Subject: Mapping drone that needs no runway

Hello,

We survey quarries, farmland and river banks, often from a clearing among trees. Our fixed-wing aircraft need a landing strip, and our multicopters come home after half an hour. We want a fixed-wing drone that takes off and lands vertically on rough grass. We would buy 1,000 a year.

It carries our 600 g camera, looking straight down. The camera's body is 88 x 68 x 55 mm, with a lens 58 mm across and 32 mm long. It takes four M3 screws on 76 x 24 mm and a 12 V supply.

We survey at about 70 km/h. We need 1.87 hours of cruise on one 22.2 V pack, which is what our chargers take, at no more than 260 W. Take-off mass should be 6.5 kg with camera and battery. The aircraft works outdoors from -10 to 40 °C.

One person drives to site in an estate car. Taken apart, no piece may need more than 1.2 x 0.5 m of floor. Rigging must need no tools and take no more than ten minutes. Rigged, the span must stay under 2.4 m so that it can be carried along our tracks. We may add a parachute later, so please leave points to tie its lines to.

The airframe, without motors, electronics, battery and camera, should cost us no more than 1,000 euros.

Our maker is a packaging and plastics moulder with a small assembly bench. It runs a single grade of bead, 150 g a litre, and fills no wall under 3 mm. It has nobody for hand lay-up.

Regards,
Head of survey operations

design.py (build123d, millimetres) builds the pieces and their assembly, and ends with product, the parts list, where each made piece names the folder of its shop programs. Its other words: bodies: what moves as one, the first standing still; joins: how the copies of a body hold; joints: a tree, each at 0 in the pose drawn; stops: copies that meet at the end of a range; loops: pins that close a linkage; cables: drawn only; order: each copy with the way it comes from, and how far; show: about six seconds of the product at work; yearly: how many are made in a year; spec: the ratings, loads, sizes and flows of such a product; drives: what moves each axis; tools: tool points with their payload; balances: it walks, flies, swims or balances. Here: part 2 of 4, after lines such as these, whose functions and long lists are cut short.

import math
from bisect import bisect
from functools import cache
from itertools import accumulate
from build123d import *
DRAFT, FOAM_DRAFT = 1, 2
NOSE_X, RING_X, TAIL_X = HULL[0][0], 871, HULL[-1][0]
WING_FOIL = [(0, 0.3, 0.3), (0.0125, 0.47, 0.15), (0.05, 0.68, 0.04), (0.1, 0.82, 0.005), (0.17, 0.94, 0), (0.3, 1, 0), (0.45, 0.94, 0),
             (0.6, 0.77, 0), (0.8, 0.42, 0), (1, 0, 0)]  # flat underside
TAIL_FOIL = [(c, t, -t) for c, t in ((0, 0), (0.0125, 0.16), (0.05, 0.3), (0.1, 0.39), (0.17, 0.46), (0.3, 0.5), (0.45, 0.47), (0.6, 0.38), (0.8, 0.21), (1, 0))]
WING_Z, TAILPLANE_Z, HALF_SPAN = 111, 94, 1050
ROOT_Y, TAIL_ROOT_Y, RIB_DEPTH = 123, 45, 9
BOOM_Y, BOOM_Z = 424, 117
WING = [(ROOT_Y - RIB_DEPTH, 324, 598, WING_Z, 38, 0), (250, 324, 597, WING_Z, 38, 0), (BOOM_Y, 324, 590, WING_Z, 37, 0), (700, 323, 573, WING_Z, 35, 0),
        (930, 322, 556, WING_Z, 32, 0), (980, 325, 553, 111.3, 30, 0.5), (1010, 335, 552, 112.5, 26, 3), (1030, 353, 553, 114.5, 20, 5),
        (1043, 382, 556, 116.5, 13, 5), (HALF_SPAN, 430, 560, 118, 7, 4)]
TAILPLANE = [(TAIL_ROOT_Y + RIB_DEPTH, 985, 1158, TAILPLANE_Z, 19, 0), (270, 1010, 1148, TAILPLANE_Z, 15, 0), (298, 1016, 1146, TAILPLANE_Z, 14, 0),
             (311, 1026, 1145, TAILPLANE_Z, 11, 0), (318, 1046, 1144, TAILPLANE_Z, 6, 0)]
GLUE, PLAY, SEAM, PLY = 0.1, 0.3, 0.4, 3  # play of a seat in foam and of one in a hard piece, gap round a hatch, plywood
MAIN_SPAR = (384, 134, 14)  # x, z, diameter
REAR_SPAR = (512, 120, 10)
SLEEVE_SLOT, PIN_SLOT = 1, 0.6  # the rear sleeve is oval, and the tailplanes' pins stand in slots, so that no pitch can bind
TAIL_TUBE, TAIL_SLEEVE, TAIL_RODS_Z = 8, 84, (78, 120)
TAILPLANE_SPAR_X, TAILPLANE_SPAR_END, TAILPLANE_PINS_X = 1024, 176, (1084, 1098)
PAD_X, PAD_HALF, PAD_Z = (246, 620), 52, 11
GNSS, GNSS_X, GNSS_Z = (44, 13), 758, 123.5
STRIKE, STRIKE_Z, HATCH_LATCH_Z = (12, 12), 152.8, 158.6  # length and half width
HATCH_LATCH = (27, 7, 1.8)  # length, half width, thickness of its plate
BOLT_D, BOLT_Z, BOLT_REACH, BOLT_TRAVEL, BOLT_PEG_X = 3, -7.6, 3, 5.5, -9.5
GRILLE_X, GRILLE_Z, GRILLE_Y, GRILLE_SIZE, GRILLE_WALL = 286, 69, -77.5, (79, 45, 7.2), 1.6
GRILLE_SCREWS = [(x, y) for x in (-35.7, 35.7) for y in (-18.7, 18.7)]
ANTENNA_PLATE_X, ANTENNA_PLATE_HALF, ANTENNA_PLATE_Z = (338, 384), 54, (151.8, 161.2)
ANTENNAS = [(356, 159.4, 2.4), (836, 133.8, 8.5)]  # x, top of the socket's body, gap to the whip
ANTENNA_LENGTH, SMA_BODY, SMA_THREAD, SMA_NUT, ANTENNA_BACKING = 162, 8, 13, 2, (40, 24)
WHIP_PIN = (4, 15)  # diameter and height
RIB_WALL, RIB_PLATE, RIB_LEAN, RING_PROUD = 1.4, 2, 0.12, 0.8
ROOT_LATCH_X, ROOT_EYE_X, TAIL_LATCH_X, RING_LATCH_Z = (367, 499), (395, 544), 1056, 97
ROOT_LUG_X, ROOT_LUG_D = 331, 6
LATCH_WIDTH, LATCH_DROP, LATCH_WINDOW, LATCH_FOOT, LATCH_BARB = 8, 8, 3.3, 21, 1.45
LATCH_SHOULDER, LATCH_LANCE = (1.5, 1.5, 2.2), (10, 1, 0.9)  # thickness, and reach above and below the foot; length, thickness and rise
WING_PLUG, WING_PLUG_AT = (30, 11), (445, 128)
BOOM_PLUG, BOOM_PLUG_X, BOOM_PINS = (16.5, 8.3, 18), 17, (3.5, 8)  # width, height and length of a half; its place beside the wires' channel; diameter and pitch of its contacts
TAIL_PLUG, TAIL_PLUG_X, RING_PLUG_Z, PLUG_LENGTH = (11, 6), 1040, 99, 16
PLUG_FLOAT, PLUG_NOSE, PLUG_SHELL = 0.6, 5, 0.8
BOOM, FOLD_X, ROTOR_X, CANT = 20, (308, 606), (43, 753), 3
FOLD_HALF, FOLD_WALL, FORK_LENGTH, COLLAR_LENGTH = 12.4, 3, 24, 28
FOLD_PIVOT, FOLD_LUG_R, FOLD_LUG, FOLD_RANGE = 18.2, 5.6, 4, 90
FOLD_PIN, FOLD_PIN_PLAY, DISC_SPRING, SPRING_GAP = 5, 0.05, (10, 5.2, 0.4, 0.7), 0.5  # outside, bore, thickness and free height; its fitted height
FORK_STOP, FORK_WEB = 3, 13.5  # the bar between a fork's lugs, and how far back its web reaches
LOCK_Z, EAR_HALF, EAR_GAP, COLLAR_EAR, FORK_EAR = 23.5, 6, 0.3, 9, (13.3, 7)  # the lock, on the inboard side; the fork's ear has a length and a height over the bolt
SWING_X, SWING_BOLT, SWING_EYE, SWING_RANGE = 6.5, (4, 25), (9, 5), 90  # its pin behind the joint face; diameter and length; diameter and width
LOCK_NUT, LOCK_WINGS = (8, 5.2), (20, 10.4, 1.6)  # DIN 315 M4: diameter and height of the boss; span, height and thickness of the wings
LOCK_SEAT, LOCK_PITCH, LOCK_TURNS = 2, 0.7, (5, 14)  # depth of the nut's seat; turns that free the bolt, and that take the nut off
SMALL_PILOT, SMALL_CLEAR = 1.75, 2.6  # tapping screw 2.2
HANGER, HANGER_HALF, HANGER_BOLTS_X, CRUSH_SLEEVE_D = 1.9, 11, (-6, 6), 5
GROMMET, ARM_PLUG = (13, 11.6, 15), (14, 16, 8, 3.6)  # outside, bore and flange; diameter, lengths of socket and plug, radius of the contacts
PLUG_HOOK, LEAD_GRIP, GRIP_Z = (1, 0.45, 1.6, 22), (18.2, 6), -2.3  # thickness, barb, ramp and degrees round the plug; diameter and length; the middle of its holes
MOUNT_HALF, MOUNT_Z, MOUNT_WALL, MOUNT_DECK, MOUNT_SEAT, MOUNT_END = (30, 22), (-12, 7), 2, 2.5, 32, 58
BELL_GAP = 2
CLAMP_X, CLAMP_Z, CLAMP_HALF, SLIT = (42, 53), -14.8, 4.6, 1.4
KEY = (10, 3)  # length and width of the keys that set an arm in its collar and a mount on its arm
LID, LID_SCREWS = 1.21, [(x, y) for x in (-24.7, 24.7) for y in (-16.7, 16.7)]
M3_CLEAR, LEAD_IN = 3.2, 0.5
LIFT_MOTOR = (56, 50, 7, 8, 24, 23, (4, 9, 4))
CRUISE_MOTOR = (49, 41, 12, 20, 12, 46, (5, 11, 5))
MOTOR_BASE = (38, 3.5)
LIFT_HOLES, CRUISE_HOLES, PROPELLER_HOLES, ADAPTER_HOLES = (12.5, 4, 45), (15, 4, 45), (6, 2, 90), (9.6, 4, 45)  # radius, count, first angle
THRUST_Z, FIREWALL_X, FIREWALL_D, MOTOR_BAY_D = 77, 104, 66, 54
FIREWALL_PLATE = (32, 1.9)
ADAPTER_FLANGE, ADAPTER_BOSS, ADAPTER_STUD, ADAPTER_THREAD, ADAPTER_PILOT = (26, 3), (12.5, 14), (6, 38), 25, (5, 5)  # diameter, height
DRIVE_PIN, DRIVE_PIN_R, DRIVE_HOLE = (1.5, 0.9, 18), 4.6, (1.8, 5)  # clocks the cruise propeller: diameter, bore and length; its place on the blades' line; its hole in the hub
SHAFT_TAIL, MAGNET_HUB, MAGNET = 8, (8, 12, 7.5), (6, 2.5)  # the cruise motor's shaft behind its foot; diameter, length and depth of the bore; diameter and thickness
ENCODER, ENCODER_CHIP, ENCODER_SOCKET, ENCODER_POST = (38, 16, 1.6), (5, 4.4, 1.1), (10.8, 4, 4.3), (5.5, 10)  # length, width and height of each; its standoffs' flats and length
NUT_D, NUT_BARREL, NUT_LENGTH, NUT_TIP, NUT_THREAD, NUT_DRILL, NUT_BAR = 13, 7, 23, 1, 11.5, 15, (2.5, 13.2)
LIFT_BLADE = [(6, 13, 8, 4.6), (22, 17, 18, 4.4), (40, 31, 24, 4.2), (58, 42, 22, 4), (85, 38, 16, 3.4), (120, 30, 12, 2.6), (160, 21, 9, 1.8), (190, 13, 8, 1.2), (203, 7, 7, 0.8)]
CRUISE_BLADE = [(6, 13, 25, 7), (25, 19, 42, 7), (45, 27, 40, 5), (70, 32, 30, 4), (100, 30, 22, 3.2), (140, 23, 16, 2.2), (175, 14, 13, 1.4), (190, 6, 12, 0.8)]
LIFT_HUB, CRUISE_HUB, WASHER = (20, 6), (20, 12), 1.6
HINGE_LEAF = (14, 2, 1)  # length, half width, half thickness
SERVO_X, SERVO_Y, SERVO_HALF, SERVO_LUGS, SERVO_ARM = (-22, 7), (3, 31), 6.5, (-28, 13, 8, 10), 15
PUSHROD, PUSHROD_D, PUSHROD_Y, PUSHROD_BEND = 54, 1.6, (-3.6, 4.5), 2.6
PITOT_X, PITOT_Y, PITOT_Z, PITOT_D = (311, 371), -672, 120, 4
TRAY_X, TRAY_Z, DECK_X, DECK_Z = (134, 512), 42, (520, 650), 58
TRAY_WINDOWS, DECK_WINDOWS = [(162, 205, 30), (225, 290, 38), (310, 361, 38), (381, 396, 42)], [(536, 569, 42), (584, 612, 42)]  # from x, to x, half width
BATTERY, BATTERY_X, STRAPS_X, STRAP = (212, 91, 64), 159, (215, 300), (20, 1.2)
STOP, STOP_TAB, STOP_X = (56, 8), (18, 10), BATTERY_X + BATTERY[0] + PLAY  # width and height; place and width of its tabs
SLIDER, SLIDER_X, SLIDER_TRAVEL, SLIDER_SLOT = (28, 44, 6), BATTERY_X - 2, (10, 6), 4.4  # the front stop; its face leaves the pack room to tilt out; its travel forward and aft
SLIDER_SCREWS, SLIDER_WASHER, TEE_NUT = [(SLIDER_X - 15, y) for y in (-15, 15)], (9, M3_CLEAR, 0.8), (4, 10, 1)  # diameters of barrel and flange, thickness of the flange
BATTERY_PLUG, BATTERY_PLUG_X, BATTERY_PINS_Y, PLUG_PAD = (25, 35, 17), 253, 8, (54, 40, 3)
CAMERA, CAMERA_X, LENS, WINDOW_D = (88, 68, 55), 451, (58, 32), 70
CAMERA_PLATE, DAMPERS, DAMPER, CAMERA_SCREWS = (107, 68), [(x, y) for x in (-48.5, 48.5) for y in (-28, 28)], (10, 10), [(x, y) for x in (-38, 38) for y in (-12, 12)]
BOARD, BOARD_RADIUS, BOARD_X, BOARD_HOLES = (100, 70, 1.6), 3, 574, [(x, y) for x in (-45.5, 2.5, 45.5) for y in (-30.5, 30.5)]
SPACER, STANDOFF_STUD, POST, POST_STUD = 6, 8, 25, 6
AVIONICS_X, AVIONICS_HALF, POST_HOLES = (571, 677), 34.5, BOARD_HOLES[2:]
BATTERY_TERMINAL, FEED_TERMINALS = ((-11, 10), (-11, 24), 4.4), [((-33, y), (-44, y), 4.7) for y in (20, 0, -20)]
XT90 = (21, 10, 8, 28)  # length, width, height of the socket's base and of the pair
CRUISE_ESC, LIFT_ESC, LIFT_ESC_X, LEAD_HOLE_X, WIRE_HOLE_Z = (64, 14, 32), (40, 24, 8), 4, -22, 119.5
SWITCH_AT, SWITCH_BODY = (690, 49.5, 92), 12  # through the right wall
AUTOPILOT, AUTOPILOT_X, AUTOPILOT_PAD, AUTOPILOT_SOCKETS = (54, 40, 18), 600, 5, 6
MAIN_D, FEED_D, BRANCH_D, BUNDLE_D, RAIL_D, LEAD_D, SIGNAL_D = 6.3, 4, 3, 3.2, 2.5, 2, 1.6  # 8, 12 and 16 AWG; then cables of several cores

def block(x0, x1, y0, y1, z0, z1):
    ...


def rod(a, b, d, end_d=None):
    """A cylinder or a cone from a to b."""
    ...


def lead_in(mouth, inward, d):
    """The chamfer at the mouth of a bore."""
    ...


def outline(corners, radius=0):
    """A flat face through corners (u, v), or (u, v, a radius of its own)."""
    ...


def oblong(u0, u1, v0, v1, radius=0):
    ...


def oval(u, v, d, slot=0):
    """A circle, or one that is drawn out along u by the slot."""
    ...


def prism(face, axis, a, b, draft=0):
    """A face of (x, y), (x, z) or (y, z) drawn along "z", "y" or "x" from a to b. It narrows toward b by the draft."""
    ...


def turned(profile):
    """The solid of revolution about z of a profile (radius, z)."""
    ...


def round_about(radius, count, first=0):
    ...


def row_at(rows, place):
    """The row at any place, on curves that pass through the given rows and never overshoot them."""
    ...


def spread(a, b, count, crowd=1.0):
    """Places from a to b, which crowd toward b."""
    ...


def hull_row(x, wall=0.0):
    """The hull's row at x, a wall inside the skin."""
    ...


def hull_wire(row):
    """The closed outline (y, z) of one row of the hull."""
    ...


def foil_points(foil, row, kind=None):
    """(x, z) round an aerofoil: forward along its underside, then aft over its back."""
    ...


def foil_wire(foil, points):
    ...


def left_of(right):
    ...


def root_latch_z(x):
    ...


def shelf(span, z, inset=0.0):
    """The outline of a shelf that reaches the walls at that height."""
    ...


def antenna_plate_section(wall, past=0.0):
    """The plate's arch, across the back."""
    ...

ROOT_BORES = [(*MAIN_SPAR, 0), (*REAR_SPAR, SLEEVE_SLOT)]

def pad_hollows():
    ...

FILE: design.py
def make_belly_pad():
    """A skid of dense foam, ramped at both ends, with the camera's window."""
    with BuildPart() as part:
        add(prism(oblong(*PAD_X, -PAD_HALF, PAD_HALF, 16), "z", PAD_Z, 0, 12))
        add(prism(outline([(PAD_X[0] - 1, PAD_Z + 1), (PAD_X[0] - 1, 7.5), (PAD_X[0] + 16, 0, 30), (PAD_X[1] - 16, 0, 30), (PAD_X[1] + 1, 7.5), (PAD_X[1] + 1, PAD_Z + 1)]), "y", -60, 60), mode=Mode.INTERSECT)
        add(rod((CAMERA_X, 0, -1), (CAMERA_X, 0, PAD_Z + 1), WINDOW_D + 4, WINDOW_D), mode=Mode.SUBTRACT)
        add(pad_hollows(), mode=Mode.SUBTRACT)
    return part.part


def make_grille():
    """Three columns of slots; its face is at z = 0."""
    length, high, _ = GRILLE_SIZE
    with BuildPart() as part:
        with BuildSketch():
            RectangleRounded(length, high, 4)
            with GridLocations(22, 7, 3, 5):
                SlotOverall(18, 3.2, mode=Mode.SUBTRACT)
            with Locations(*GRILLE_SCREWS):
                Circle(SMALL_CLEAR / 2, mode=Mode.SUBTRACT)
        extrude(amount=GRILLE_WALL)
    return part.part


def grille_hollow(wall):
    length, high, deep = GRILLE_SIZE
    return prism(oblong(wall - length / 2, length / 2 - wall, wall - high / 2, high / 2 - wall, 4 - wall), "z", GRILLE_WALL - 0.1, deep - wall, DRAFT)


def make_grille_frame():
    """A tray, glued in the wall, that holds the cruise controller in its window and takes the grille's screws"""
    (length, high, deep), (long, _, tall) = GRILLE_SIZE, CRUISE_ESC
    with BuildPart() as part:
        add(prism(oblong(-length / 2, length / 2, -high / 2, high / 2, 4), "z", GRILLE_WALL, deep, DRAFT))
        add(grille_hollow(GRILLE_WALL), mode=Mode.SUBTRACT)
        add([rod((x, y, GRILLE_WALL), (x, y, deep - 0.5), 5.6, 5.8) for x, y in GRILLE_SCREWS])
        with BuildSketch(Plane.XY.offset(deep)):
            Rectangle(long + PLAY, tall + PLAY)
            with Locations(*GRILLE_SCREWS):
                Circle(SMALL_PILOT / 2)
        extrude(amount=-deep, mode=Mode.SUBTRACT)
    return part.part


def make_antenna_plate():
    x, _, gap = ANTENNAS[0]
    with BuildPart() as part:
        add(prism(antenna_plate_section(1.6), "x", *ANTENNA_PLATE_X))
        add(prism(oblong(*ANTENNA_PLATE_X, -ANTENNA_PLATE_HALF, ANTENNA_PLATE_HALF, 3), "z", 140, 170), mode=Mode.INTERSECT)
        add(rod((x, 0, ANTENNA_PLATE_Z[1] - 1), (x, 0, ANTENNAS[0][1] + gap), 14))
        add(rod((x, 0, 150), (x, 0, 170), 6.6), mode=Mode.SUBTRACT)  # SMA bulkhead, 1/4-36
    return part.part


def make_firewall():
    with BuildPart() as part:
        with BuildSketch():
            Circle(FIREWALL_D / 2)
            Circle(5, mode=Mode.SUBTRACT)
            with Locations(*round_about(*CRUISE_HOLES)):
                Circle(1.7, mode=Mode.SUBTRACT)
            with PolarLocations(22.5, 4):  # cooling air and the motor's leads
                SlotOverall(15, 8, rotation=90, mode=Mode.SUBTRACT)
        extrude(amount=PLY)
    return part.part


def make_firewall_plate():
    """Spreads the load of the motor's screws over the plywood"""
    side, thick = FIREWALL_PLATE
    with BuildPart() as part:
        with BuildSketch():
            RectangleRounded(side, side, 5)
            Circle(8, mode=Mode.SUBTRACT)
            with Locations(*round_about(*CRUISE_HOLES)):
                Circle(1.7, mode=Mode.SUBTRACT)
        extrude(amount=thick)
    return part.part


def make_antenna_backing():
    """Let into the back; the rear whip's socket is clamped to it by its nut"""
    with BuildPart() as part:
        with BuildSketch():
            RectangleRounded(*ANTENNA_BACKING, 2)
            Circle(3.3, mode=Mode.SUBTRACT)  # SMA bulkhead, 1/4-36
        extrude(amount=PLY)
    return part.part


def make_battery_stop():
    """Stands in the tray behind the pack"""
    (width, high), (y, tab) = STOP, STOP_TAB
    with BuildPart() as part:
        with BuildSketch():
            add(outline([(-width / 2, 0), (width / 2, 0), (width / 2, high, 3), (-width / 2, high, 3)]))
            with Locations((-y, -PLY / 2), (y, -PLY / 2)):
                Rectangle(tab, PLY)
        extrude(amount=PLY)
    return part.part


def make_sliding_stop():
    """Clamped on the tray ahead of the pack, with its face on x = 0. It takes packs from 206 to 222 long, or sets a pack forward for balance"""
    (length, width, high), (forward, aft) = SLIDER, SLIDER_TRAVEL
    with BuildPart() as part:
        with BuildSketch():
            add(oblong(-length, 0, -width / 2, width / 2, 3))
            with Locations(*[(x - SLIDER_X + (forward - aft) / 2, y) for x, y in SLIDER_SCREWS]):
                SlotCenterToCenter(forward + aft, SLIDER_SLOT, mode=Mode.SUBTRACT)
        extrude(amount=high)
    return part.part


def make_battery_tray():
    with BuildPart() as part:
        with BuildSketch():
            add(shelf(TRAY_X, TRAY_Z, GLUE))
            with Locations(*[(x, s * (BATTERY[1] + STRAP[1]) / 2) for x in STRAPS_X for s in (-1, 1)]):
                SlotOverall(STRAP[0] + 0.6, 3, mode=Mode.SUBTRACT)
            with Locations((CAMERA_X, 0)):
                Circle(WINDOW_D / 2, mode=Mode.SUBTRACT)
            with Locations(*[(CAMERA_X + x, y) for x, y in DAMPERS]):
                Circle(1.7, mode=Mode.SUBTRACT)
            with Locations(*[(STOP_X + PLY / 2, s * STOP_TAB[0]) for s in (-1, 1)]):
                Rectangle(PLY + GLUE, STOP_TAB[1] + GLUE, mode=Mode.SUBTRACT)
            with Locations(*SLIDER_SCREWS):
                Circle(TEE_NUT[0] / 2, mode=Mode.SUBTRACT)
            for x0, x1, half in TRAY_WINDOWS:
                add(oblong(x0, x1, -half, half, 7), mode=Mode.SUBTRACT)
        extrude(amount=PLY)
    return part.part


def make_avionics_deck():
    with BuildPart() as part:
        with BuildSketch():
            add(shelf(DECK_X, DECK_Z, GLUE))
            with Locations(*[(BOARD_X + x, y) for x, y in BOARD_HOLES]):
                Circle(1.7, mode=Mode.SUBTRACT)
            for x0, x1, half in DECK_WINDOWS:
                add(oblong(x0, x1, -half, half, 8), mode=Mode.SUBTRACT)
        extrude(amount=PLY)
    return part.part


def make_avionics_tray():
    """Carries autopilot and radios under the rear hatch, and comes out after four screws"""
    with BuildPart() as part:
        with BuildSketch():
            add(oblong(*AVIONICS_X, -AVIONICS_HALF, AVIONICS_HALF, 4))
            with Locations(*[(BOARD_X + x, y) for x, y in POST_HOLES]):
                Circle(1.7, mode=Mode.SUBTRACT)
            with Locations((AUTOPILOT_X, 0)):
                RectangleRounded(AUTOPILOT[0] - 20, AUTOPILOT[1] - 20, 6, mode=Mode.SUBTRACT)
        extrude(amount=PLY)
    return part.part


def make_camera_plate():
    with BuildPart() as part:
        with BuildSketch():
            RectangleRounded(*CAMERA_PLATE, 6)
            Circle(LENS[0] / 2 + 1, mode=Mode.SUBTRACT)
            with Locations(*DAMPERS, *CAMERA_SCREWS):
                Circle(1.7, mode=Mode.SUBTRACT)
        extrude(amount=PLY)
    return part.part


def make_strike():
    with BuildPart() as part:
        with BuildSketch():
            RectangleRounded(STRIKE[0], 2 * STRIKE[1], 1)
        extrude(amount=PLY)
    return part.part


def make_power_board():
    with BuildPart() as part:
        with BuildSketch():
            RectangleRounded(*BOARD[:2], BOARD_RADIUS)
            with Locations(*BOARD_HOLES):
                Circle(M3_CLEAR / 2, mode=Mode.SUBTRACT)
            for plus, minus, d in (BATTERY_TERMINAL, *FEED_TERMINALS):
                with Locations(plus, minus):
                    Circle(d / 2, mode=Mode.SUBTRACT)
        extrude(amount=BOARD[2])
    return part.part


# ---------------------------------------------------------------- quick releases
def inset_foil(foil, row, inset, last):
    """An aerofoil drawn in all round, and cut off at the share `last` of its chord."""
    table = [*foil[:-1], row_at(foil, last)]
    points = [Vector(p) for p in foil_points(table, row, foil)]
    moved = []
    for before, here, after in zip([points[0], *points], points, [*points[1:], points[-1]]):
        run = sum((v.normalized() for v in (here - before, after - here) if v.length), Vector()).normalized()
        moved.append(here + Vector(run.Y, -run.X) * inset - Vector(inset if before == here or after == here else 0, 0))
    return foil_wire(foil, moved)


def ring_half():
    return hull_row(RING_X)[1] + RING_PROUD


def root_rib_wire(inset, inner):
    return inset_foil(WING_FOIL, WING[0], inset, 0.988 if inner else 1)


def tailplane_rib_wire(inset, inner):
    return inset_foil(TAIL_FOIL, TAILPLANE[0], inset, 0.978 if inner else 1)


def ring_wire(inset, inner):
    return hull_wire(hull_row(RING_X, inset - RING_PROUD))


def root_rib_notches():
    return [(x, root_latch_z(x), LATCH_WIDTH + 0.8, 7) for x in ROOT_LATCH_X]


def tailplane_rib_notches():
    return [(TAIL_LATCH_X, TAILPLANE_Z + s * (LATCH_DROP + LATCH_WINDOW / 2), LATCH_WIDTH + 0.8, 7) for s in (-1, 1)]


def ring_notches():
    return [(s * ring_half(), RING_LATCH_Z, 7, LATCH_WIDTH + 0.8) for s in (-1, 1)]


def rib_notches(notches):
    """Gaps in the rim for the latches' buttons."""
    return [block(u - w / 2, u + w / 2, -1, 5.2, z - h / 2, z + h / 2) for u, z, w, h in notches]


def rib(wire, bores, windows, notches, eyes=(), lugs=()):
    """One half of a joint: the rim stands on the joint face y = 0, and the plate behind it is glued to the foam. Both halves are alike."""
    floor = RIB_DEPTH - RIB_PLATE
    with BuildPart() as part:
        add(Solid.make_loft([Plane.XZ * wire(0, False), Plane.XZ.offset(-RIB_DEPTH) * wire(RIB_LEAN, False)], True))
        if lugs:
            add([rod((u, 0, z), (u, 4, z), ROOT_LUG_D, ROOT_LUG_D - 0.2) for u, z in lugs])
        add(Solid.make_loft([Plane.XZ.offset(1) * wire(RIB_WALL, True), Plane.XZ.offset(-floor) * wire(RIB_WALL + RIB_LEAN, True)], True), mode=Mode.SUBTRACT)
        add([prism(oval(u, z, d + 3.3, slot), "y", floor + 0.5, 0.2, 0.8) for u, z, d, slot in bores])
        if eyes:
            add([prism(outline([(u - 4, z - 4.6), (u + 4, z - 4.6), (u + 4, z + 4, 4), (u - 4, z + 4, 4)]), "y", 0, 2) for u, z in eyes])
            add([rod((u, -1, z), (u, 3, z), 4) for u, z in eyes], mode=Mode.SUBTRACT)
        add([prism(oval(u, z, d + GLUE, slot), "y", -1, RIB_DEPTH + 1) for u, z, d, slot in bores], mode=Mode.SUBTRACT)
        add([prism(oval(u, z, d + GLUE + 2 * LEAD_IN + 0.2, slot), "y", 0.1, LEAD_IN + 0.3, 45) for u, z, d, slot in bores], mode=Mode.SUBTRACT)
        add([block(u - (w + PLAY) / 2, u + (w + PLAY) / 2, floor - 1, RIB_DEPTH + 1, z - (h + PLAY) / 2, z + (h + PLAY) / 2) for u, z, w, h in windows], mode=Mode.SUBTRACT)
        add(rib_notches(notches), mode=Mode.SUBTRACT)
    return part.part


def afloat(size):
    """What fills a plug's window: a socket that is smaller floats in it."""
    return [v + 2 * PLUG_FLOAT - PLAY for v in size]


@cache
def make_right_hand_root_rib():
    """Stands on the right wing and on the fuselage's left side. The eyes are for the lines of a parachute, which is not fitted."""
    latches = [(x, root_latch_z(x)) for x in ROOT_LATCH_X]
    return rib(root_rib_wire, ROOT_BORES,
               [(*WING_PLUG_AT, *afloat(WING_PLUG)), *[(x, z - LATCH_DROP - LATCH_WINDOW / 2, LATCH_WIDTH, LATCH_WINDOW) for x, z in latches]],
               root_rib_notches(), [(x, root_latch_z(x) + 4.2) for x in ROOT_EYE_X], [(ROOT_LUG_X, root_latch_z(ROOT_LUG_X) - 0.6)])


def make_left_hand_root_rib():
    return left_of(make_right_hand_root_rib())


def make_tailplane_rib():
    """Symmetric about its chord, so that one piece serves all four places. Cone and tailplane each carry one pin, the other way round on the other side: on the wrong side pin meets pin."""
    return rib(tailplane_rib_wire, [(TAILPLANE_SPAR_X, TAILPLANE_Z, TAIL_TUBE, 0), *[(x, TAILPLANE_Z, 3, PIN_SLOT) for x in TAILPLANE_PINS_X]],
               [(TAIL_PLUG_X, TAILPLANE_Z, *afloat(TAIL_PLUG)), (TAIL_LATCH_X, TAILPLANE_Z, LATCH_WIDTH, LATCH_WINDOW)],
               tailplane_rib_notches())


def make_tail_ring():
    lightening = [(s * 17, z, 12, 12) for s in (-1, 1) for z in TAIL_RODS_Z]
    return rib(ring_wire, [(0, z, TAIL_TUBE, 0) for z in TAIL_RODS_Z],
               [(0, RING_PLUG_Z, *afloat(TAIL_PLUG)), *lightening, *[(s * (ring_half() - LATCH_DROP - LATCH_WINDOW / 2), RING_LATCH_Z, LATCH_WINDOW, LATCH_WIDTH) for s in (-1, 1)]],
               ring_notches())


def make_latch():
    """The foot snaps into one rib, whose plate it holds between a shoulder and a lance: these two bear the pull and the button's leverage.
    The barb snaps behind the plate of the other rib when the joint is pushed home, and the button frees it."""
    top, catch, root = -LATCH_DROP, RIB_DEPTH + PLAY, RIB_PLATE - RIB_DEPTH
    (thick, over, under), (length, leaf, rise) = LATCH_SHOULDER, LATCH_LANCE
    arm, sole, face, tip = top - 1.5, top - LATCH_WINDOW, root + thick, -RIB_DEPTH - GLUE
    spring = [(face, arm - 0.8), (face + 0.8, arm), (catch + 4.4, arm), (catch + 4.4, top - 0.4), (catch + 0.8, top + LATCH_BARB), (catch, top + LATCH_BARB),
              (catch, top), (4, top), (4, 4, 1), (0.8, 4, 1), (0.8, top), (face + 0.5, top), (face, top + 0.5)]
    foot = [(face, top + over), (root, top + over), (root, top), (tip + 1, top), (tip + 1, sole + 1.3), (tip - length, sole + 1.3), (tip - length, top - leaf), (tip, top + rise - leaf), (tip, top + rise),
            (tip - length, top), (-LATCH_FOOT, top - 0.3), (-LATCH_FOOT, sole), (root, sole), (root, sole - under), (face, sole - under)]
    with BuildPart() as part:
        with BuildSketch(Plane.YZ):
            add(outline([*spring, *foot]))
        extrude(amount=LATCH_WIDTH / 2, both=True, taper=0.6)
    return part.part


# ---------------------------------------------------------------- folds and motor mounts
def fold_lugs(inner, way, length, heel):
    """Two lugs about the pivot, with gussets toward the side `way` of the joint face."""
    z, r = -FOLD_PIVOT, FOLD_LUG_R
    gusset = outline([(0, z - r), (way * length, z - r + heel), (way * 19, -FOLD_HALF + 2.5), (way * 19, -8), (0, -8)])
    shapes = []
    for y in (inner, -inner - FOLD_LUG):
        slab = oblong(y, y + FOLD_LUG, -30, 0)
        shapes += [prism(gusset, "y", -20, 20) & prism(slab, "x", 0, way * 20, 0.6), rod((0, -20, z), (0, 20, z), 2 * r) & prism(slab, "x", 0, -way * 6, 0.6)]
    return shapes


def wire_way_mouth(way, d):
    return lead_in((0, 0, 0), (way, 0, 0), d)


def fold_pivot_hole():
    """Drilled and reamed after moulding, so that the lugs have no weld line."""
    return rod((0, -20, -FOLD_PIVOT), (0, 20, -FOLD_PIVOT), FOLD_PIN)


def lock_ear(end, high, radius):
    return prism(outline([(-EAR_HALF, 11), (EAR_HALF, 11), (EAR_HALF, LOCK_Z + high, radius), (-EAR_HALF, LOCK_Z + high, radius)]), "x", 0, end, 0.6)


def swing_pocket():
    """Room for the bolt's eye, and for its shank as far as the bar that stops it when it is swung aside."""
    r, half, stop = SWING_EYE[0] / 2 + PLAY, (SWING_EYE[1] + PLAY) / 2, -SWING_X - SWING_BOLT[0] / 2
    side = outline([(1, FOLD_HALF + 0.2), (-SWING_X - r, FOLD_HALF + 0.4, 1), (-SWING_X - r, LOCK_Z + r, 1), (stop, LOCK_Z + r + 0.05), (stop, LOCK_Z + 9), (1, LOCK_Z + 9)])
    return prism(side, "y", -9, 9) & prism(oblong(-half, half, 0, 40), "x", -SWING_X - r, 1, -0.6)


def ear_gap():
    """The ears stay apart, so that the thumb nut draws the joint faces tight and takes up the pivot's play."""
    return block(-EAR_GAP, 1, -EAR_HALF - 1, EAR_HALF + 1, FOLD_HALF, LOCK_Z + FORK_EAR[1] + 1)

def plug_hooks():
    """Above and below the arm's plug: they snap behind it, so that the leads pull on the fork and not on the contacts."""
    (thick, barb, ramp, angle), r, back = PLUG_HOOK, (ARM_PLUG[0] + GLUE) / 2, ARM_PLUG[2] + GLUE
    crest = ARM_PLUG[0] / 2 - barb
    hook = outline([(-1, crest), (back + 0.3, crest), (back + ramp, r + 0.2), (back + ramp, r + thick - 0.1), (-1, r + thick + 0.05)])
    return [Rot(turn - angle / 2, 0, 0) * Solid.revolve(hook, angle, Axis.X) for turn in (0, 180)]


FORK_STOP_X, FORK_STOP_Z = -FOLD_LUG_R - 0.2, 0.1 - FOLD_PIVOT - FOLD_LUG_R


def make_fold_fork(drilled=True):
    """Glued on the square boom. The joint face is x = 0, the pivot lies toward -z, the ear with the swing bolt toward +z."""
    seat, inner = (BOOM + GLUE) / 2 + 0.2, FOLD_HALF - FOLD_LUG
    mouth, back = seat + LEAD_IN, FORK_STOP_X - FORK_STOP
    stop = [(FORK_STOP_X, inner - 0.05), (0, inner), (0, inner + 1), (back, inner + 1)]
    web = [(FORK_STOP_X - 1, FORK_STOP_Z), (-FORK_WEB, FORK_STOP_Z + 0.1), (-FORK_WEB, FORK_STOP_Z + 2.2), (FORK_STOP_X - 1, FORK_STOP_Z + 2.6)]
    with BuildPart() as part:
        add(prism(oblong(-FOLD_HALF, FOLD_HALF, -FOLD_HALF, FOLD_HALF, 2.5), "x", 0, -FORK_LENGTH, 0.55))
        add(fold_lugs(inner, -1, FORK_WEB + 0.2, 0.1))
        add(prism(outline([*stop, *((x, -y) for x, y in reversed(stop))]), "z", FORK_STOP_Z, -11.5))  # stops the folded arm
        add(prism(outline(web), "y", -inner - 1, inner + 1))  # carries the stop's load into the lugs
        add(lock_ear(-FORK_EAR[0], FORK_EAR[1], 2.5))
        add([ear_gap(), swing_pocket()], mode=Mode.SUBTRACT)
        add(prism(oblong(-seat, seat, -seat, seat, 1), "x", -FORK_LENGTH, -FOLD_WALL, 0.55), mode=Mode.SUBTRACT)
        add(prism(oblong(-mouth, mouth, -mouth, mouth, 1.5), "x", -FORK_LENGTH, 1 - FORK_LENGTH, 30), mode=Mode.SUBTRACT)
        add(plug_hooks())
        add(rod((-5, 0, 0), (ARM_PLUG[2] + GLUE, 0, 0), ARM_PLUG[0] + GLUE), mode=Mode.SUBTRACT)  # the seat of socket and plug; its end leaves the hooks' barbs
        add(lead_in((-FOLD_WALL, 0, 0), (1, 0, 0), ARM_PLUG[0] + GLUE), mode=Mode.SUBTRACT)
        if drilled:
            add([fold_pivot_hole(), rod((-SWING_X, -9, LOCK_Z), (-SWING_X, 9, LOCK_Z), SWING_BOLT[0])], mode=Mode.SUBTRACT)
    return part.part


def collar_keys():
    """Both lean outward by the motors' cant. The upper one sets the arm, whichever way up the collar stands; the lower one lies free in a wider slot."""
    length, width = KEY
    return [Rot(-s * CANT, 0, 0) * prism(oblong(s * (BOOM / 2 - 0.9), s * (BOOM / 2 + 1), -width / 2, width / 2), "x", FOLD_WALL - 1, FOLD_WALL + length, 0.55) for s in (-1, 1)]


def make_fold_collar(drilled=True):
    """Keyed on the round arm and glued in a jig; its lugs lie inside the fork's, with a disc spring on each.
    The swing bolt lies in the slot of its ear, and the nut's boss in a seat that is wider than the slot: a slack nut still holds the bolt in."""
    half, floor, end = (SWING_BOLT[0] + PLAY) / 2, LOCK_Z - SWING_BOLT[0] / 2 - 0.05, COLLAR_EAR + LOCK_SEAT
    slot = outline([(-half, floor, half), (half, floor, half), (half, LOCK_Z + 9), (-half, LOCK_Z + 9)])
    with BuildPart() as part:
        add(prism(oblong(-FOLD_HALF, FOLD_HALF, -FOLD_HALF, FOLD_HALF, 2.5), "x", 0, FOLD_WALL, 0.55))
        add(rod((0, 0, 0), (COLLAR_LENGTH, 0, 0), 2 * FOLD_HALF - 0.1, 2 * FOLD_HALF - 0.8))
        add(fold_lugs(FOLD_HALF - 2 * FOLD_LUG - SPRING_GAP, 1, 8.5, -0.3))
        add(lock_ear(end, EAR_HALF + 0.5, 2.5))
        add(rod((COLLAR_EAR, 0, LOCK_Z), (end + 0.1, 0, LOCK_Z), LOCK_NUT[0] + PLAY, LOCK_NUT[0] + 2 * PLAY), mode=Mode.SUBTRACT)
        add(rod((FOLD_WALL, 0, 0), (COLLAR_LENGTH + 0.1, 0, 0), BOOM + GLUE, BOOM + 0.7), mode=Mode.SUBTRACT)
        add(collar_keys())
        add([rod((0, 0, 0), (5, 0, 0), BOOM - 2, BOOM - 1.8), wire_way_mouth(1, BOOM - 2), prism(slot, "x", 0, end, -0.6), prism(oblong(-half, half, FOLD_HALF + 0.1, LOCK_Z), "x", 2, end, -0.6)], mode=Mode.SUBTRACT)
        if drilled:
            add(fold_pivot_hole(), mode=Mode.SUBTRACT)
    return part.part


def mount_hollow(wall=MOUNT_WALL):
    (x, y), (bottom, top) = MOUNT_HALF, MOUNT_Z
    return prism(oblong(wall - x, x - wall, wall - y, y - wall, 9 - wall), "z", bottom, top - MOUNT_DECK * wall / MOUNT_WALL, 0.6)


def mount_bore():
    start, d, (length, width) = MOUNT_SEAT, BOOM + 0.15, KEY
    key = block(start - 1, start + length, -width / 2, width / 2, BOOM / 2 - 1.2, BOOM)
    return [rod((start, 0, 0), (MOUNT_END + 1, 0, 0), d) - key, lead_in((MOUNT_END, 0, 0), (-1, 0, 0), d), rod((MOUNT_HALF[0] - 4, 0, -3), (start + 1, 0, -3), 12)]


def clamp_holes():
    return [rod((x, -CLAMP_HALF - 1, CLAMP_Z), (x, CLAMP_HALF + 1, CLAMP_Z), M3_CLEAR) for x in CLAMP_X]


def make_motor_mount():
    """A box for the controller, with the motor on its deck and a slit collar round the arm. The origin is on the arm's axis, under the motor."""
    (x, y), (bottom, top), bell = MOUNT_HALF, MOUNT_Z, LIFT_MOTOR[0] + 2 * BELL_GAP + 0.1
    with BuildPart() as part:
        add([prism(oblong(-x, x, -y, y, 9), "z", 0, z, 0.6) for z in MOUNT_Z])
        add(rod((x - 1.8, 0, 0), (MOUNT_END, 0, 0), BOOM + 4))
        add(rod((0, 0, top), (0, 0, top + 6), bell, bell + 0.3), mode=Mode.SUBTRACT)  # room round the motor's bell
        add([prism(outline([(u - 3.6, -9), (u + 3.6, -9), (u + 3.4, CLAMP_Z - 3.4, 3.3), (u - 3.4, CLAMP_Z - 3.4, 3.3)]), "y", -CLAMP_HALF, CLAMP_HALF) for u in CLAMP_X])
        add(mount_hollow(), mode=Mode.SUBTRACT)
        add([rod((u, v, top - 1), (u, v, bottom), 5.8, 5.4) for u, v in LID_SCREWS])
        add([rod((u, v, bottom - 1), (u, v, top - MOUNT_DECK), 2.35, 2) for u, v in LID_SCREWS], mode=Mode.SUBTRACT)
        add([*mount_bore(), *clamp_holes(), block(MOUNT_SEAT + 4, MOUNT_END + 1, -SLIT / 2, SLIT / 2, -25, -5)], mode=Mode.SUBTRACT)
        with Locations(Pos(0, 0, top)):
            with Locations(*round_about(*LIFT_HOLES)):  # four M3 on a circle of 25
                Hole(M3_CLEAR / 2, MOUNT_DECK + 1)
            Hole(4, MOUNT_DECK + 1)  # clears the shaft's clip
        with BuildSketch(Plane.XY.offset(top)), Locations((LEAD_HOLE_X, 0)):  # the motor's leads
            SlotOverall(11, 6, rotation=90)
        extrude(amount=-MOUNT_DECK - 1, mode=Mode.SUBTRACT)
    return part.part


def make_mount_lid():
    """Closes the mount from below, and cools the controller that is bonded to it"""
    with BuildPart() as part:
        with BuildSketch():
            RectangleRounded(2 * MOUNT_HALF[0] - 0.4, 2 * MOUNT_HALF[1] - 0.4, 8.8)
            with Locations(*LID_SCREWS):
                Circle(M3_CLEAR / 2, mode=Mode.SUBTRACT)
        extrude(amount=LID)
    return part.part


# ---------------------------------------------------------------- the cruise propeller's hub
def make_propeller_adapter():
    (flange, low), (boss, high), (stud, length), (pilot, deep) = ADAPTER_FLANGE, ADAPTER_BOSS, ADAPTER_STUD, ADAPTER_PILOT
    with BuildPart() as part:
        with BuildSketch(Plane.XZ):
            Polygon((pilot / 2, 0), (flange / 2, 0), (flange / 2, low - 0.4), (flange / 2 - 0.4, low), (boss / 2, low), (boss / 2, high), (stud / 2, high),
                    (stud / 2, length - 0.7), (stud / 2 - 0.7, length), (0, length), (0, deep + 1.5), (pilot / 2, deep), align=None)
        revolve(axis=Axis.Z)
        with Locations(*[(x, y, low) for x, y in round_about(*ADAPTER_HOLES)]):
            Hole(M3_CLEAR / 2, low)
        with Locations((DRIVE_PIN_R, 0, high)):  # for a spring pin ISO 8752
            Hole(DRIVE_PIN[0] / 2, high)
    return part.part


def nut_ogive():
    """The radius of the arc that runs from the barrel to the tip."""
    rise, run = NUT_D / 2 - NUT_TIP, NUT_LENGTH - NUT_BARREL
    return (rise ** 2 + run ** 2) / (2 * rise)


def make_spinner_nut():
    """Tapped M6, with a cross hole for a tommy bar."""
    r, thread = NUT_D / 2, ADAPTER_STUD[0] / 2
    with BuildPart() as part:
        with BuildSketch(Plane.XZ):
            with BuildLine():
                Polyline((NUT_TIP, NUT_LENGTH), (0, NUT_LENGTH), (0, NUT_DRILL + 1.5), (2.5, NUT_DRILL), (2.5, NUT_THREAD), (thread, NUT_THREAD), (thread, 0), (r, 0), (r, NUT_BARREL))
                RadiusArc((r, NUT_BARREL), (NUT_TIP, NUT_LENGTH), -nut_ogive())
            make_face()
        revolve(axis=Axis.Z)
        add(rod((-r, 0, NUT_BAR[1]), (r, 0, NUT_BAR[1]), NUT_BAR[0]), mode=Mode.SUBTRACT)
    return part.part


# ---------------------------------------------------------------- bought: drives
def bought(solids, holes=()):
    with BuildPart() as part:
        add(solids)
        if holes:
            add(holes, mode=Mode.SUBTRACT)
    return part.part


def disc(d, z0, z1, x=0, y=0):
    return rod((x, y, z0), (x, y, z1), d)


def make_tube(d, bore, length):
    return bought([disc(d, 0, length)], [disc(bore, -1, length + 1)] if bore else [])


def make_joiner(d, bore, length, chamfer):
    """Chamfered at both ends, to find its sleeve."""
    r = d / 2
    return bought([turned([(bore / 2, 0), (r - chamfer, 0), (r, 2 * chamfer), (r, length - 2 * chamfer), (r - chamfer, length), (bore / 2, length)])])


def make_sleeve(d, bore, length):
    return bought([disc(d, 0, length)], [disc(bore, -1, length + 1), lead_in((0, 0, 0), (0, 0, 1), bore), lead_in((0, 0, length), (0, 0, -1), bore)])


def make_rear_sleeve():
    d, length = REAR_SPAR[2], 2 * ROOT_Y - 1
    return bought([prism(oval(0, 0, d, SLEEVE_SLOT), "z", 0, length)], [prism(oval(0, 0, d - 2, SLEEVE_SLOT), "z", -1, length + 1)])


def bearing_places(motor):
    _, _, low, stack, _, _, (_, _, width) = motor
    return 1.5, low + stack + 1.5 - width


def make_motor_base(motor, holes):
    """The foot, and the tube that carries the stator outside and the two bearings inside."""
    _, outer, width = motor[6]
    first, second = bearing_places(motor)
    return bought([disc(MOTOR_BASE[0], 0, MOTOR_BASE[1]), disc(outer + 4, 0, second + width)],
                  [disc(outer, -1, first + width), disc(outer, second, second + width + 1), disc(outer - 1.2, 0, second + 1), *[disc(3, -1, MOTOR_BASE[1], x, y) for x, y in round_about(*holes)]])


def make_stator(motor):
    """The laminated star with a coil on each tooth."""
    _, d, low, stack, teeth, _, (_, outer, _) = motor
    yoke, r = 0.3 * d, d / 2
    coil, shoe, end = math.pi * yoke / teeth - 0.25, math.pi * r / teeth - 0.7, stack * 0.15
    tooth = [block(yoke - 0.5, r - 2, -coil, coil, low - end, low + stack + end), block(r - 2.5, r + 1, -shoe, shoe, low, low + stack) & disc(d, 0, 60)]
    return bought([disc(2 * yoke, low, low + stack), *[Rot(0, 0, k * 360 / teeth) * s for k in range(teeth) for s in tooth]], [disc(outer + 4, 0, 60)])


def bell_parts(motor):
    """The steel can with its magnets, and the vented cap with the shaft and its clip."""
    d, stator, low, stack, teeth, face, (shaft, _, width) = motor
    r, poles, seat = d / 2, teeth * 7 // 6, bearing_places(motor)[1] + width
    rim = low + stack * 1.15 + 1
    wide = math.pi * stator / poles * 0.4
    magnets = [Rot(0, 0, k * 360 / poles) * (block(stator / 2 + 0.3, r, -wide, wide, low, low + stack) & disc(d - 1, 0, 60)) for k in range(poles)]
    can = [turned([(r - 1.2, low - 2 - stack * 0.1), (r, low - 2 - stack * 0.1), (r, rim), (r - 1.2, rim)]), *magnets]
    cap = turned([(0, 0.6), (shaft / 2 + 0.7, 0.6), (shaft / 2 + 0.7, 1.5), (shaft / 2, 1.5), (shaft / 2, seat), (shaft / 2 + 0.7, seat), (shaft / 2 + 0.7, rim), (13, rim), (15, face - 3.6),
                  (r - 3, face - 4.4), (r - 1.2, rim), (r, rim), (r, face - 4), (r - 2, face - 2.4), (14, face - 1.4), (13, face), (shaft / 2, face), (shaft / 2, face + 3.5), (0, face + 3.5)])
    vents = [disc(r - 19.5, rim - 1, face, x, y) for x, y in round_about((r + 12) / 2, 6)]
    return can, cap, vents


def make_lift_bell():
    can, cap, vents = bell_parts(LIFT_MOTOR)
    face = LIFT_MOTOR[5]
    return bought([*can, cap], [*vents, *[disc(3, face - 5, face, x, y) for x, y in round_about(*PROPELLER_HOLES)]])


def make_cruise_can():
    return bought(bell_parts(CRUISE_MOTOR)[0])


def make_cruise_cap():
    _, cap, vents = bell_parts(CRUISE_MOTOR)
    face, r = CRUISE_MOTOR[5], CRUISE_MOTOR[6][0] / 2
    tail = turned([(0, -SHAFT_TAIL), (r - LEAD_IN, -SHAFT_TAIL), (r, LEAD_IN - SHAFT_TAIL), (r, 1), (0, 1)])
    return bought([cap, tail], [*vents, *[disc(3, face - 7, face, x, y) for x, y in round_about(*ADAPTER_HOLES)]])


def make_magnet_hub():
    """It bottoms on the end of the motor's shaft, and holds the magnet clear of the steel"""
    (d, length, deep), bore = MAGNET_HUB, CRUISE_MOTOR[6][0] + 0.04
    return bought([disc(d, 0, length)], [disc(bore, -1, deep), lead_in((0, 0, 0), (0, 0, 1), bore), disc(MAGNET[0], length - MAGNET[1], length + 1)])


def make_encoder():
    """A board on the motor's bolt circle, with the angle chip on the axis under it, and a keyed JST GH socket on top that opens toward -y"""
    (length, width, thick), (long, wide, high), (across, deep, tall) = ENCODER, ENCODER_CHIP, ENCODER_SOCKET
    return bought([prism(oval(0, 0, width, length - width), "z", 0, thick), block(-long / 2, long / 2, -wide / 2, wide / 2, -high, 0),
                   block(-across / 2, across / 2, -width / 2, deep - width / 2, thick, thick + tall)],
                  [*[disc(M3_CLEAR, -1, thick + 1, x, y) for x, y in round_about(CRUISE_HOLES[0], 2)], block(1 - across / 2, across / 2 - 1, -width, deep - width / 2 - 1, thick + 0.6, thick + tall - 0.6)])


def make_outer_ring(motor):
    bore, outer, width = motor[6]
    return make_tube(outer, bore + 0.33 * (outer - bore) + 0.1, width)


def make_inner_ring(motor):
    bore, outer, width = motor[6]
    return make_tube(bore + 0.33 * (outer - bore), bore, width)


def make_propeller(rows, hub, hand, holes):
    """Two blades along x. With hand 1 it pulls toward +z when it turns anticlockwise about z."""
    sections = []
    for radius in spread(rows[0][0], rows[-1][0], 17):
        _, chord, angle, thick = row_at(rows, radius)
        side = [[(hand * (0.3 - c) * chord, thick * (t * s + 1.4 * c * (1 - c)) + s * 0.15 * c) for c, t, _ in TAIL_FOIL] for s in (-1, 1)]
        sections.append(Pos(radius, 0, hub[1] / 2 - 0.3 * thick) * Rot(hand * angle, 0, 0) * (Plane.YZ * foil_wire(TAIL_FOIL, side[0][:0:-1] + side[1])))
    blade = Solid.make_loft(sections)
    return bought([disc(hub[0], 0, hub[1]), blade, Rot(0, 0, 180) * blade], holes)


def make_lift_propeller(hand):
    return make_propeller(LIFT_BLADE, LIFT_HUB, hand, [disc(LIFT_MOTOR[6][0] + 0.05, -1, 9), *[disc(M3_CLEAR, -1, 9, x, y) for x, y in round_about(*PROPELLER_HOLES)]])


def make_cruise_propeller():
    """Either of the two blind holes in the back of its hub takes the drive pin."""
    d, deep = DRIVE_HOLE
    return make_propeller(CRUISE_BLADE, CRUISE_HUB, 1, [disc(ADAPTER_STUD[0] + 0.1, -1, 15), *[disc(d, -1, deep, x, y) for x, y in round_about(DRIVE_PIN_R, 2)]])


def make_drive_pin():
    """A spring pin, chamfered at both ends; its slot is not drawn"""
    d, bore, length = DRIVE_PIN
    return make_joiner(d + 0.04, bore, length, 0.2)


def make_servo():
    return bought([block(*SERVO_X, *SERVO_Y, -SERVO_HALF, SERVO_HALF), block(*SERVO_LUGS, -SERVO_HALF + 0.5, SERVO_HALF - 0.5)], [rod((0, 0, 0), (0, 9, 0), 5.05)])


def make_servo_arm():
    arm = outline([(-4.2, 4, 3), (4.2, 4, 3), (2.4, -SERVO_ARM - 2.6, 2.2), (-2.4, -SERVO_ARM - 2.6, 2.2)])
    return bought([prism(arm, "y", -1, 1), rod((0, 0, 0), (0, SERVO_Y[0] - 0.1, 0), 7), rod((0, 0, 0), (0, 8.9, 0), 5)], [rod((0, -2, -SERVO_ARM), (0, 2, -SERVO_ARM), PUSHROD_D + 0.1)])


def make_keeper():
    """Its eye goes over the rod's leg behind the horn, and its jaws snap on the rod's shaft, which shuts the horn in."""
    shaft = PUSHROD_Y[0]
    return bought([prism(oblong(-2.4, 11, -2, 2, 1), "y", 1.2, 2.7), block(7.5, 10, shaft - 1.6, 1.3, -2, 2)],
                  [rod((0, 0, 0), (0, 5, 0), PUSHROD_D + 0.1), rod((7, shaft, 0), (11, shaft, 0), PUSHROD_D + 0.05), block(7, 11, shaft - 2, 0.2, -0.5, 0.5)])


def make_fixed_hinge_leaf():
    length, half, thick = HINGE_LEAF
    return bought([block(-length, 0, -half, half, -thick, thick) - rod((0, -1, 0), (0, 1, 0), 4.4), rod((0, -half, 0), (0, -1, 0), 3), rod((0, half, 0), (0, 1, 0), 3), rod((0, -half, 0), (0, half, 0), 1.2)])


def make_moving_hinge_leaf():
    length, half, thick = HINGE_LEAF
    return bought([block(2.2, length, -half, half, -thick, thick), block(0, 3, -0.9, 0.9, -thick, thick), rod((0, -0.9, 0), (0, 0.9, 0), 3)], [rod((0, -1, 0), (0, 1, 0), 1.3)])


# ---------------------------------------------------------------- bought: structure and fasteners
def make_boom():
    """Square carbon tube, cut and drilled by its maker for the rear spar, two crush sleeves and the wires."""
    half, span = BOOM / 2, (FOLD_X[0] + FOLD_WALL, FOLD_X[1] - FOLD_WALL)
    across = [(REAR_SPAR[0], REAR_SPAR[1] - BOOM_Z, REAR_SPAR[2] + GLUE), (WING_PLUG_AT[0], WIRE_HOLE_Z - BOOM_Z, GROMMET[0] - 0.05), *[(MAIN_SPAR[0] + x, 0, CRUSH_SLEEVE_D + GLUE) for x in HANGER_BOLTS_X]]
    return bought([prism(oblong(-half, half, -half, half, 1.5), "x", *span)],
                  [prism(oblong(1 - half, half - 1, 1 - half, half - 1, 0.5), "x", *span), *[rod((x, -BOOM, z), (x, BOOM, z), d) for x, z, d in across]])


def make_arm(length):
    """Round carbon tube along x, slotted by its maker in one set-up: on top for the keys of mount and collar, and wider below for the collar's idle key."""
    deep, half = KEY[0] + 1, (KEY[1] + GLUE) / 2
    return bought([rod((0, 0, 0), (length, 0, 0), BOOM)],
                  [rod((-1, 0, 0), (length + 1, 0, 0), BOOM - 2), block(-1, deep, -half, half, 0, BOOM), block(length - deep, length + 1, -half, half, 0, BOOM), block(length - deep, length + 1, -3, 3, 0, -BOOM)])


def make_fold_pin():
    """A ground clevis pin, with its head on z = 0 and a groove for its clip."""
    r, groove = (FOLD_PIN - FOLD_PIN_PLAY) / 2, -2 * FOLD_HALF - 0.1
    return bought([turned([(0, 1.5), (3.5, 1.5), (4, 1), (4, 0), (r, 0), (r, groove), (2, groove), (2, groove - 0.75), (r, groove - 0.75), (r, groove - 1.7), (r - LEAD_IN, groove - 2.2), (0, groove - 2.2)])])


def make_disc_spring():
    """Drawn at its free height."""
    d, bore, thick, high = DISC_SPRING
    return bought([turned([(d / 2, 0), (d / 2, thick), (bore / 2, high), (bore / 2, high - thick)])])


def make_pin_clip():
    return bought([disc(9, 0, 0.7)], [disc(4, -1, 1), block(0, 5, -1.67, 1.67, -1, 1)])


def make_swing_bolt():
    """Its eye lies about the origin, and its shank points to +z."""
    (d, length), (eye, wide) = SWING_BOLT, SWING_EYE
    return bought([rod((0, -wide / 2, 0), (0, wide / 2, 0), eye), disc(d, 0, length)], [rod((0, -wide, 0), (0, wide, 0), d + 0.1)])


def make_thumb_nut():
    """A wing nut; its wings lie along y."""
    (d, boss), (span, high, thick) = LOCK_NUT, LOCK_WINGS
    wing = [(3, 1.4), (span / 2, high - 1.6, 1), (span / 2 - 0.4, high, 1), (span / 2 - 3.4, high, 1), (2.6, boss - 0.2)]
    return bought([rod((0, 0, 0), (0, 0, boss), d, 6.4), *[prism(outline([(s * u, *rest) for u, *rest in wing]), "x", -thick / 2, thick / 2) for s in (-1, 1)]], [disc(SWING_BOLT[0], -1, high + 1)])


def make_grommet():
    outside, bore, flange = GROMMET
    return bought([disc(outside - 0.1, -2.5, 0), disc(flange, 0, 1)], [disc(bore, -3, 2)])


def make_hatch_latch():
    """The case of a spring bolt: a plate, and a barrel under it. The hatch's opening ends at x = 0."""
    (length, half, thick), front, r = HATCH_LATCH, -SEAM - 0.2, BOLT_D / 2 + 0.05
    return bought([prism(oblong(-length, front, -half, half, 1), "z", 0, thick), block(5 - length, front, -BOLT_D, BOLT_D, BOLT_Z - BOLT_D, 0)],
                  [rod((6 - length, 0, BOLT_Z), (0, 0, BOLT_Z), 2 * r), block(BOLT_PEG_X - BOLT_TRAVEL - r, BOLT_PEG_X + r, -r, r, BOLT_Z, thick + 1)])


def make_latch_bolt():
    """Bevelled underneath over all of its reach, so that the hatch snaps shut."""
    tip, r = BOLT_REACH, BOLT_D / 2
    bevel = prism(outline([(tip + 0.1, BOLT_Z + r - 0.6), (tip + 0.1, BOLT_Z - r - 0.1), (0.1, BOLT_Z - r - 0.1)]), "y", -BOLT_D, BOLT_D)
    return bought([rod((BOLT_PEG_X - 4, 0, BOLT_Z), (tip, 0, BOLT_Z), BOLT_D), disc(BOLT_D - 0.1, BOLT_Z, 8.5, BOLT_PEG_X)], [bevel])


def hexagon(flats, z0, z1):
    return prism(outline(round_about(flats / math.sqrt(3), 6)), "z", z0, z1)


def make_cap_screw(length):
    return bought([disc(3, -length, 0), disc(5.5, 0, 3)], [hexagon(2.5, 1.4, 4)])


def make_button_screw(length):
    return bought([disc(3, -length, 0), turned([(0, 0), (2.85, 0), (2.85, 0.3), (2.4, 0.9), (1.3, 1.65), (0, 1.65)])], [hexagon(2, 0.6, 2)])


def make_tapping_screw(d, length, head, high):
    return bought([turned([(0, -length), (0.1 * d, -length), (d / 2, 0.8 * d - length), (d / 2, 0), (head / 2, 0), (head / 2, 0.55 * high), (head / 3, high), (0, high)])],
                  [block(-head / 4, head / 4, -0.3, 0.3, high / 2, 4), block(-0.3, 0.3, -head / 4, head / 4, high / 2, 4)])


def make_standoff(length, stud):
    return bought([hexagon(5, 0, length), disc(3, -stud, 0)], [disc(3, length - 5, length + 1)])


def make_encoder_standoff():
    """A like stud at each end: one holds the motor, the other locates the encoder."""
    flats, length = ENCODER_POST
    return bought([hexagon(flats, 0, length), disc(3, -STANDOFF_STUD, length + STANDOFF_STUD)])


def make_lock_nut():
    return bought([hexagon(5.5, 0, 2.4), rod((0, 0, 2.4), (0, 0, 4), 5.2, 4.4)], [disc(3, -1, 5)])


def make_tee_nut():
    """Its flange lies under z = 0; its prongs are not drawn"""
    barrel, flange, thick = TEE_NUT
    return bought([disc(flange, -thick, 0), disc(barrel, 0, PLY - 0.2)], [disc(3, -2, PLY)])


def make_damper():
    """A rubber bobbin, with a stud below and a tapped hole above."""
    d, high = DAMPER
    return bought([disc(d, 0, high), disc(3, -STANDOFF_STUD, 0)], [disc(3, high - 4, high + 1)])


# ---------------------------------------------------------------- bought: electrics
def socket_places(length, count):
    return spread(8 - length / 2, length / 2 - 8, count)


def make_unit(size, radius=2, sockets=0):
    """A cased unit that stands on z = 0, with a row of sockets along each side of its top."""
    length, width, high = size
    return bought([prism(oblong(-length / 2, length / 2, -width / 2, width / 2, radius), "z", 0, high)],
                  [block(x - 3, x + 3, s * (width / 2 - 3), s * (width / 2 - 7), high - 4, high + 1) for s in (-1, 1) for x in socket_places(length, sockets)] if sockets else [])


def make_cruise_esc():
    """Its fins look out through the grille."""
    length, thick, high = CRUISE_ESC
    return bought([block(-length / 2, length / 2, 0, thick, -high / 2, high / 2)], [block(-length, length, -1, 4, z - 1.2, z + 1.2) for z in spread(4 - high / 2, high / 2 - 4, 7)])


def make_plug(size, pins, male):
    """Half a blind-mating plug, from the joint face y = 0 back through the rib's plate. The male half fills its window and is glued; its pins lie sunk in a shell.
    The socket floats between its flange and two barbs, and its tapered nose finds the shell before the pins touch."""
    (w, h), floor = (v / 2 for v in size), RIB_DEPTH - RIB_PLATE
    body = [block(-w, w, 0.05, PLUG_LENGTH, -h, h), block(-w - PLUG_FLOAT - 1, w + PLUG_FLOAT + 1, floor - 1.5, floor, -h, h)]

    def shell(more):
        return oblong(PLUG_SHELL - w - more, w - PLUG_SHELL + more, PLUG_SHELL - h - more, h - PLUG_SHELL + more)

    if male:
        pilot = block(0.05 - w - PLUG_FLOAT, w + PLUG_FLOAT - 0.05, floor - 0.5, RIB_DEPTH - 0.1, 0.05 - h - PLUG_FLOAT, h + PLUG_FLOAT - 0.05)
        case = bought([*body, pilot], [prism(shell(0), "y", 0, PLUG_NOSE + 0.2), prism(shell(0.5), "y", 0, 1, 30)])
        return bought([case, *[rod((x, 1.5, z), (x, PLUG_NOSE + 1, z), d) for x, z, d in pins]])
    barbs = [prism(outline([(s * (w - 0.4), RIB_DEPTH + 0.1), (s * (w + PLUG_FLOAT + 0.5), RIB_DEPTH + 0.1), (s * (w - 0.4), RIB_DEPTH + 4.5)]), "z", -h, h) for s in (-1, 1)]
    slits = [block(s * (w - 1.4), s * (w - 0.8), floor + 0.5, PLUG_LENGTH - 1, -h - 1, h + 1) + block(s * (w - 1.4), s * (w + 0.01), RIB_DEPTH - 0.5, RIB_DEPTH + 0.1, -h - 1, h + 1) for s in (-1, 1)]
    return bought([*body, *barbs, prism(shell(-0.05), "y", 0.1, 1.5 - PLUG_NOSE), prism(shell(-0.05), "y", 1.5 - PLUG_NOSE, -PLUG_NOSE, 22)],
                  [*slits, *[rod((x, -PLUG_NOSE - 1, z), (x, -1, z), d + 0.05) for x, z, d in pins]])


WING_PINS = [(-10.5, 0, 5), (10.5, 0, 5), *[(x, z, 1) for x in (-4, 0, 4) for z in (-3, 0, 3)]]
TAIL_PINS = [*[(x, 0.7, 1) for x in (-2.6, 0, 2.6)], *[(x, -0.8, 1) for x in (-1.3, 1.3)]]


def keyed_face(length, width, cut):
    """The outline of a plug that goes in one way only."""
    u, v = length / 2, width / 2
    return outline([(u, -v), (u, v), (cut - u, v), (-u, v - cut), (-u, cut - v), (cut - u, -v)])


def make_battery_plug(male):
    """QS8, with an anti-spark resistor in the female half; it lies along x."""
    length, width, high = BATTERY_PLUG
    pins = [rod((-10, s * BATTERY_PINS_Y, 0), (1, s * BATTERY_PINS_Y, 0), 8) for s in (-1, 1)]
    if male:
        return bought([prism(keyed_face(width, high, 4), "x", 0, length), *pins])
    return bought([prism(keyed_face(width, high, 4), "x", -length, 0)], pins)


def make_feed_plug(male):
    """XT90, upright: the socket's two tails are soldered through the board."""
    (length, width, base, top), (plus, minus, hole) = XT90, FEED_TERMINALS[0]
    half = (plus[0] - minus[0]) / 2
    nose, mouth = (prism(keyed_face(length - less, width - less, 2), "z", base - 1, base + 11) for less in (2, 2.04))
    if male:
        return bought([prism(keyed_face(length, width, 2.5), "z", base, top)], [mouth])
    return bought([prism(keyed_face(length, width, 2.5), "z", 0, base), nose, *[disc(hole - 0.2, -BOARD[2] - 1, 0, s * half) for s in (-1, 1)]])


def make_arm_plug(male):
    """MT60, along z: plus, minus and signal."""
    d, socket, plug, radius = ARM_PLUG
    pins = [disc(3.5, -7, 1, x, y) for x, y in round_about(radius, 3)]
    key = block(-d, -radius, -1, 1, -7, 1) & disc(d - 2, -7, 1)
    return bought([disc(d, 0, plug), *pins, key]) if male else bought([disc(d, -socket, 0)], [*pins, key])


def make_boom_plug(male):
    """EC3, along x. Its contacts are soldered on the bench, and snap into the housing once they are through the boom's grommet."""
    (width, high, length), (d, pitch) = BOOM_PLUG, BOOM_PINS
    pins = [rod((-8, s * pitch / 2, 0), (1, s * pitch / 2, 0), d) for s in (-1, 1)]
    if male:
        return bought([prism(keyed_face(width, high, 2.5), "x", 0, length), *pins])
    return bought([prism(keyed_face(width, high, 2.5), "x", -length, 0)], pins)


def make_lead_grip():
    """A rubber bush, slit to each of its three holes, which the arm's bore squeezes on the leads. It lies along x, with a flat under the mount's key."""
    d, length = LEAD_GRIP
    ways = [Pos(0, 0, GRIP_Z) * Rot(k * 120, 0, 0) * way for k, wire in enumerate((SIGNAL_D, BRANCH_D, BRANCH_D))
            for way in (rod((-1, 0, -ARM_PLUG[3]), (length + 1, 0, -ARM_PLUG[3]), wire), block(-1, length + 1, -0.1, 0.1, -ARM_PLUG[3], -d))]
    return bought([rod((0, 0, 0), (length, 0, 0), d)], [*ways, block(-1, length + 1, -d, d, BOOM / 2 - 1.4, d)])


def make_strap():
    (width, thick), half = STRAP, BATTERY[1] / 2
    return bought([prism(oblong(-half - thick, half + thick, -PLY - thick, BATTERY[2] + thick, thick + 0.2), "x", -width / 2, width / 2)],
                  [prism(oblong(-half, half, -PLY, BATTERY[2], 0.2), "x", -width, width)])


def make_camera():
    """It is lifted out by the bail on its back."""
    length, width, high = CAMERA
    bail = prism(oblong(-22, 22, high - 5, high + 19, 6), "x", -2, 2) - prism(oblong(-19, 19, high - 6, high + 16, 3), "x", -3, 3)
    return bought([prism(oblong(-length / 2, length / 2, -width / 2, width / 2, 5), "z", 0, high), disc(LENS[0], -LENS[1], 0), bail],
                  [disc(LENS[0] - 12, -LENS[1] - 1, 2 - LENS[1]), *[disc(3, 0, 7, x, y) for x, y in CAMERA_SCREWS]])


def make_gnss():
    return bought([turned([(0, 0), (GNSS[0] / 2, 0), (GNSS[0] / 2, GNSS[1], 4), (0, GNSS[1])])])


def make_safety_switch():
    half = SWITCH_BODY / 2
    return bought([block(-half, half, -half, half, 0, SWITCH_BODY), disc(8, SWITCH_BODY, SWITCH_BODY + 4)])


def make_antenna():
    """A whip with the head of its knuckle's pin on either side; the knuckle stays straight."""
    body = turned([(0, 0), (5.2, 0), (5.2, 20), (5.8, 24), (5.8, 75), (4.8, 100), (2.8, 122), (2.4, ANTENNA_LENGTH, 1.5), (0, ANTENNA_LENGTH)])
    return bought([body, rod((0, -5.6, WHIP_PIN[1]), (0, 5.6, WHIP_PIN[1]), WHIP_PIN[0])], [disc(6.35, 0, 11)])


def make_antenna_socket():
    return bought([disc(9, -SMA_BODY, 0), disc(6.35, 0, SMA_THREAD)])


def make_antenna_nut():
    return bought([hexagon(8, 0, SMA_NUT)], [disc(6.35, -1, SMA_NUT + 1)])

def make_pitot():
    """Total pressure only. Its mouth is coned by 15 degrees a side, so that it reads true in the upwash ahead of the wing, to 25 degrees off its axis."""
    length, r = PITOT_X[1] - PITOT_X[0], PITOT_D / 2
    return bought([turned([(r - 0.3, 0), (r, 0), (r, length), (1, length), (1, length + 6), (0.6, length + 6), (0.6, 4)])])
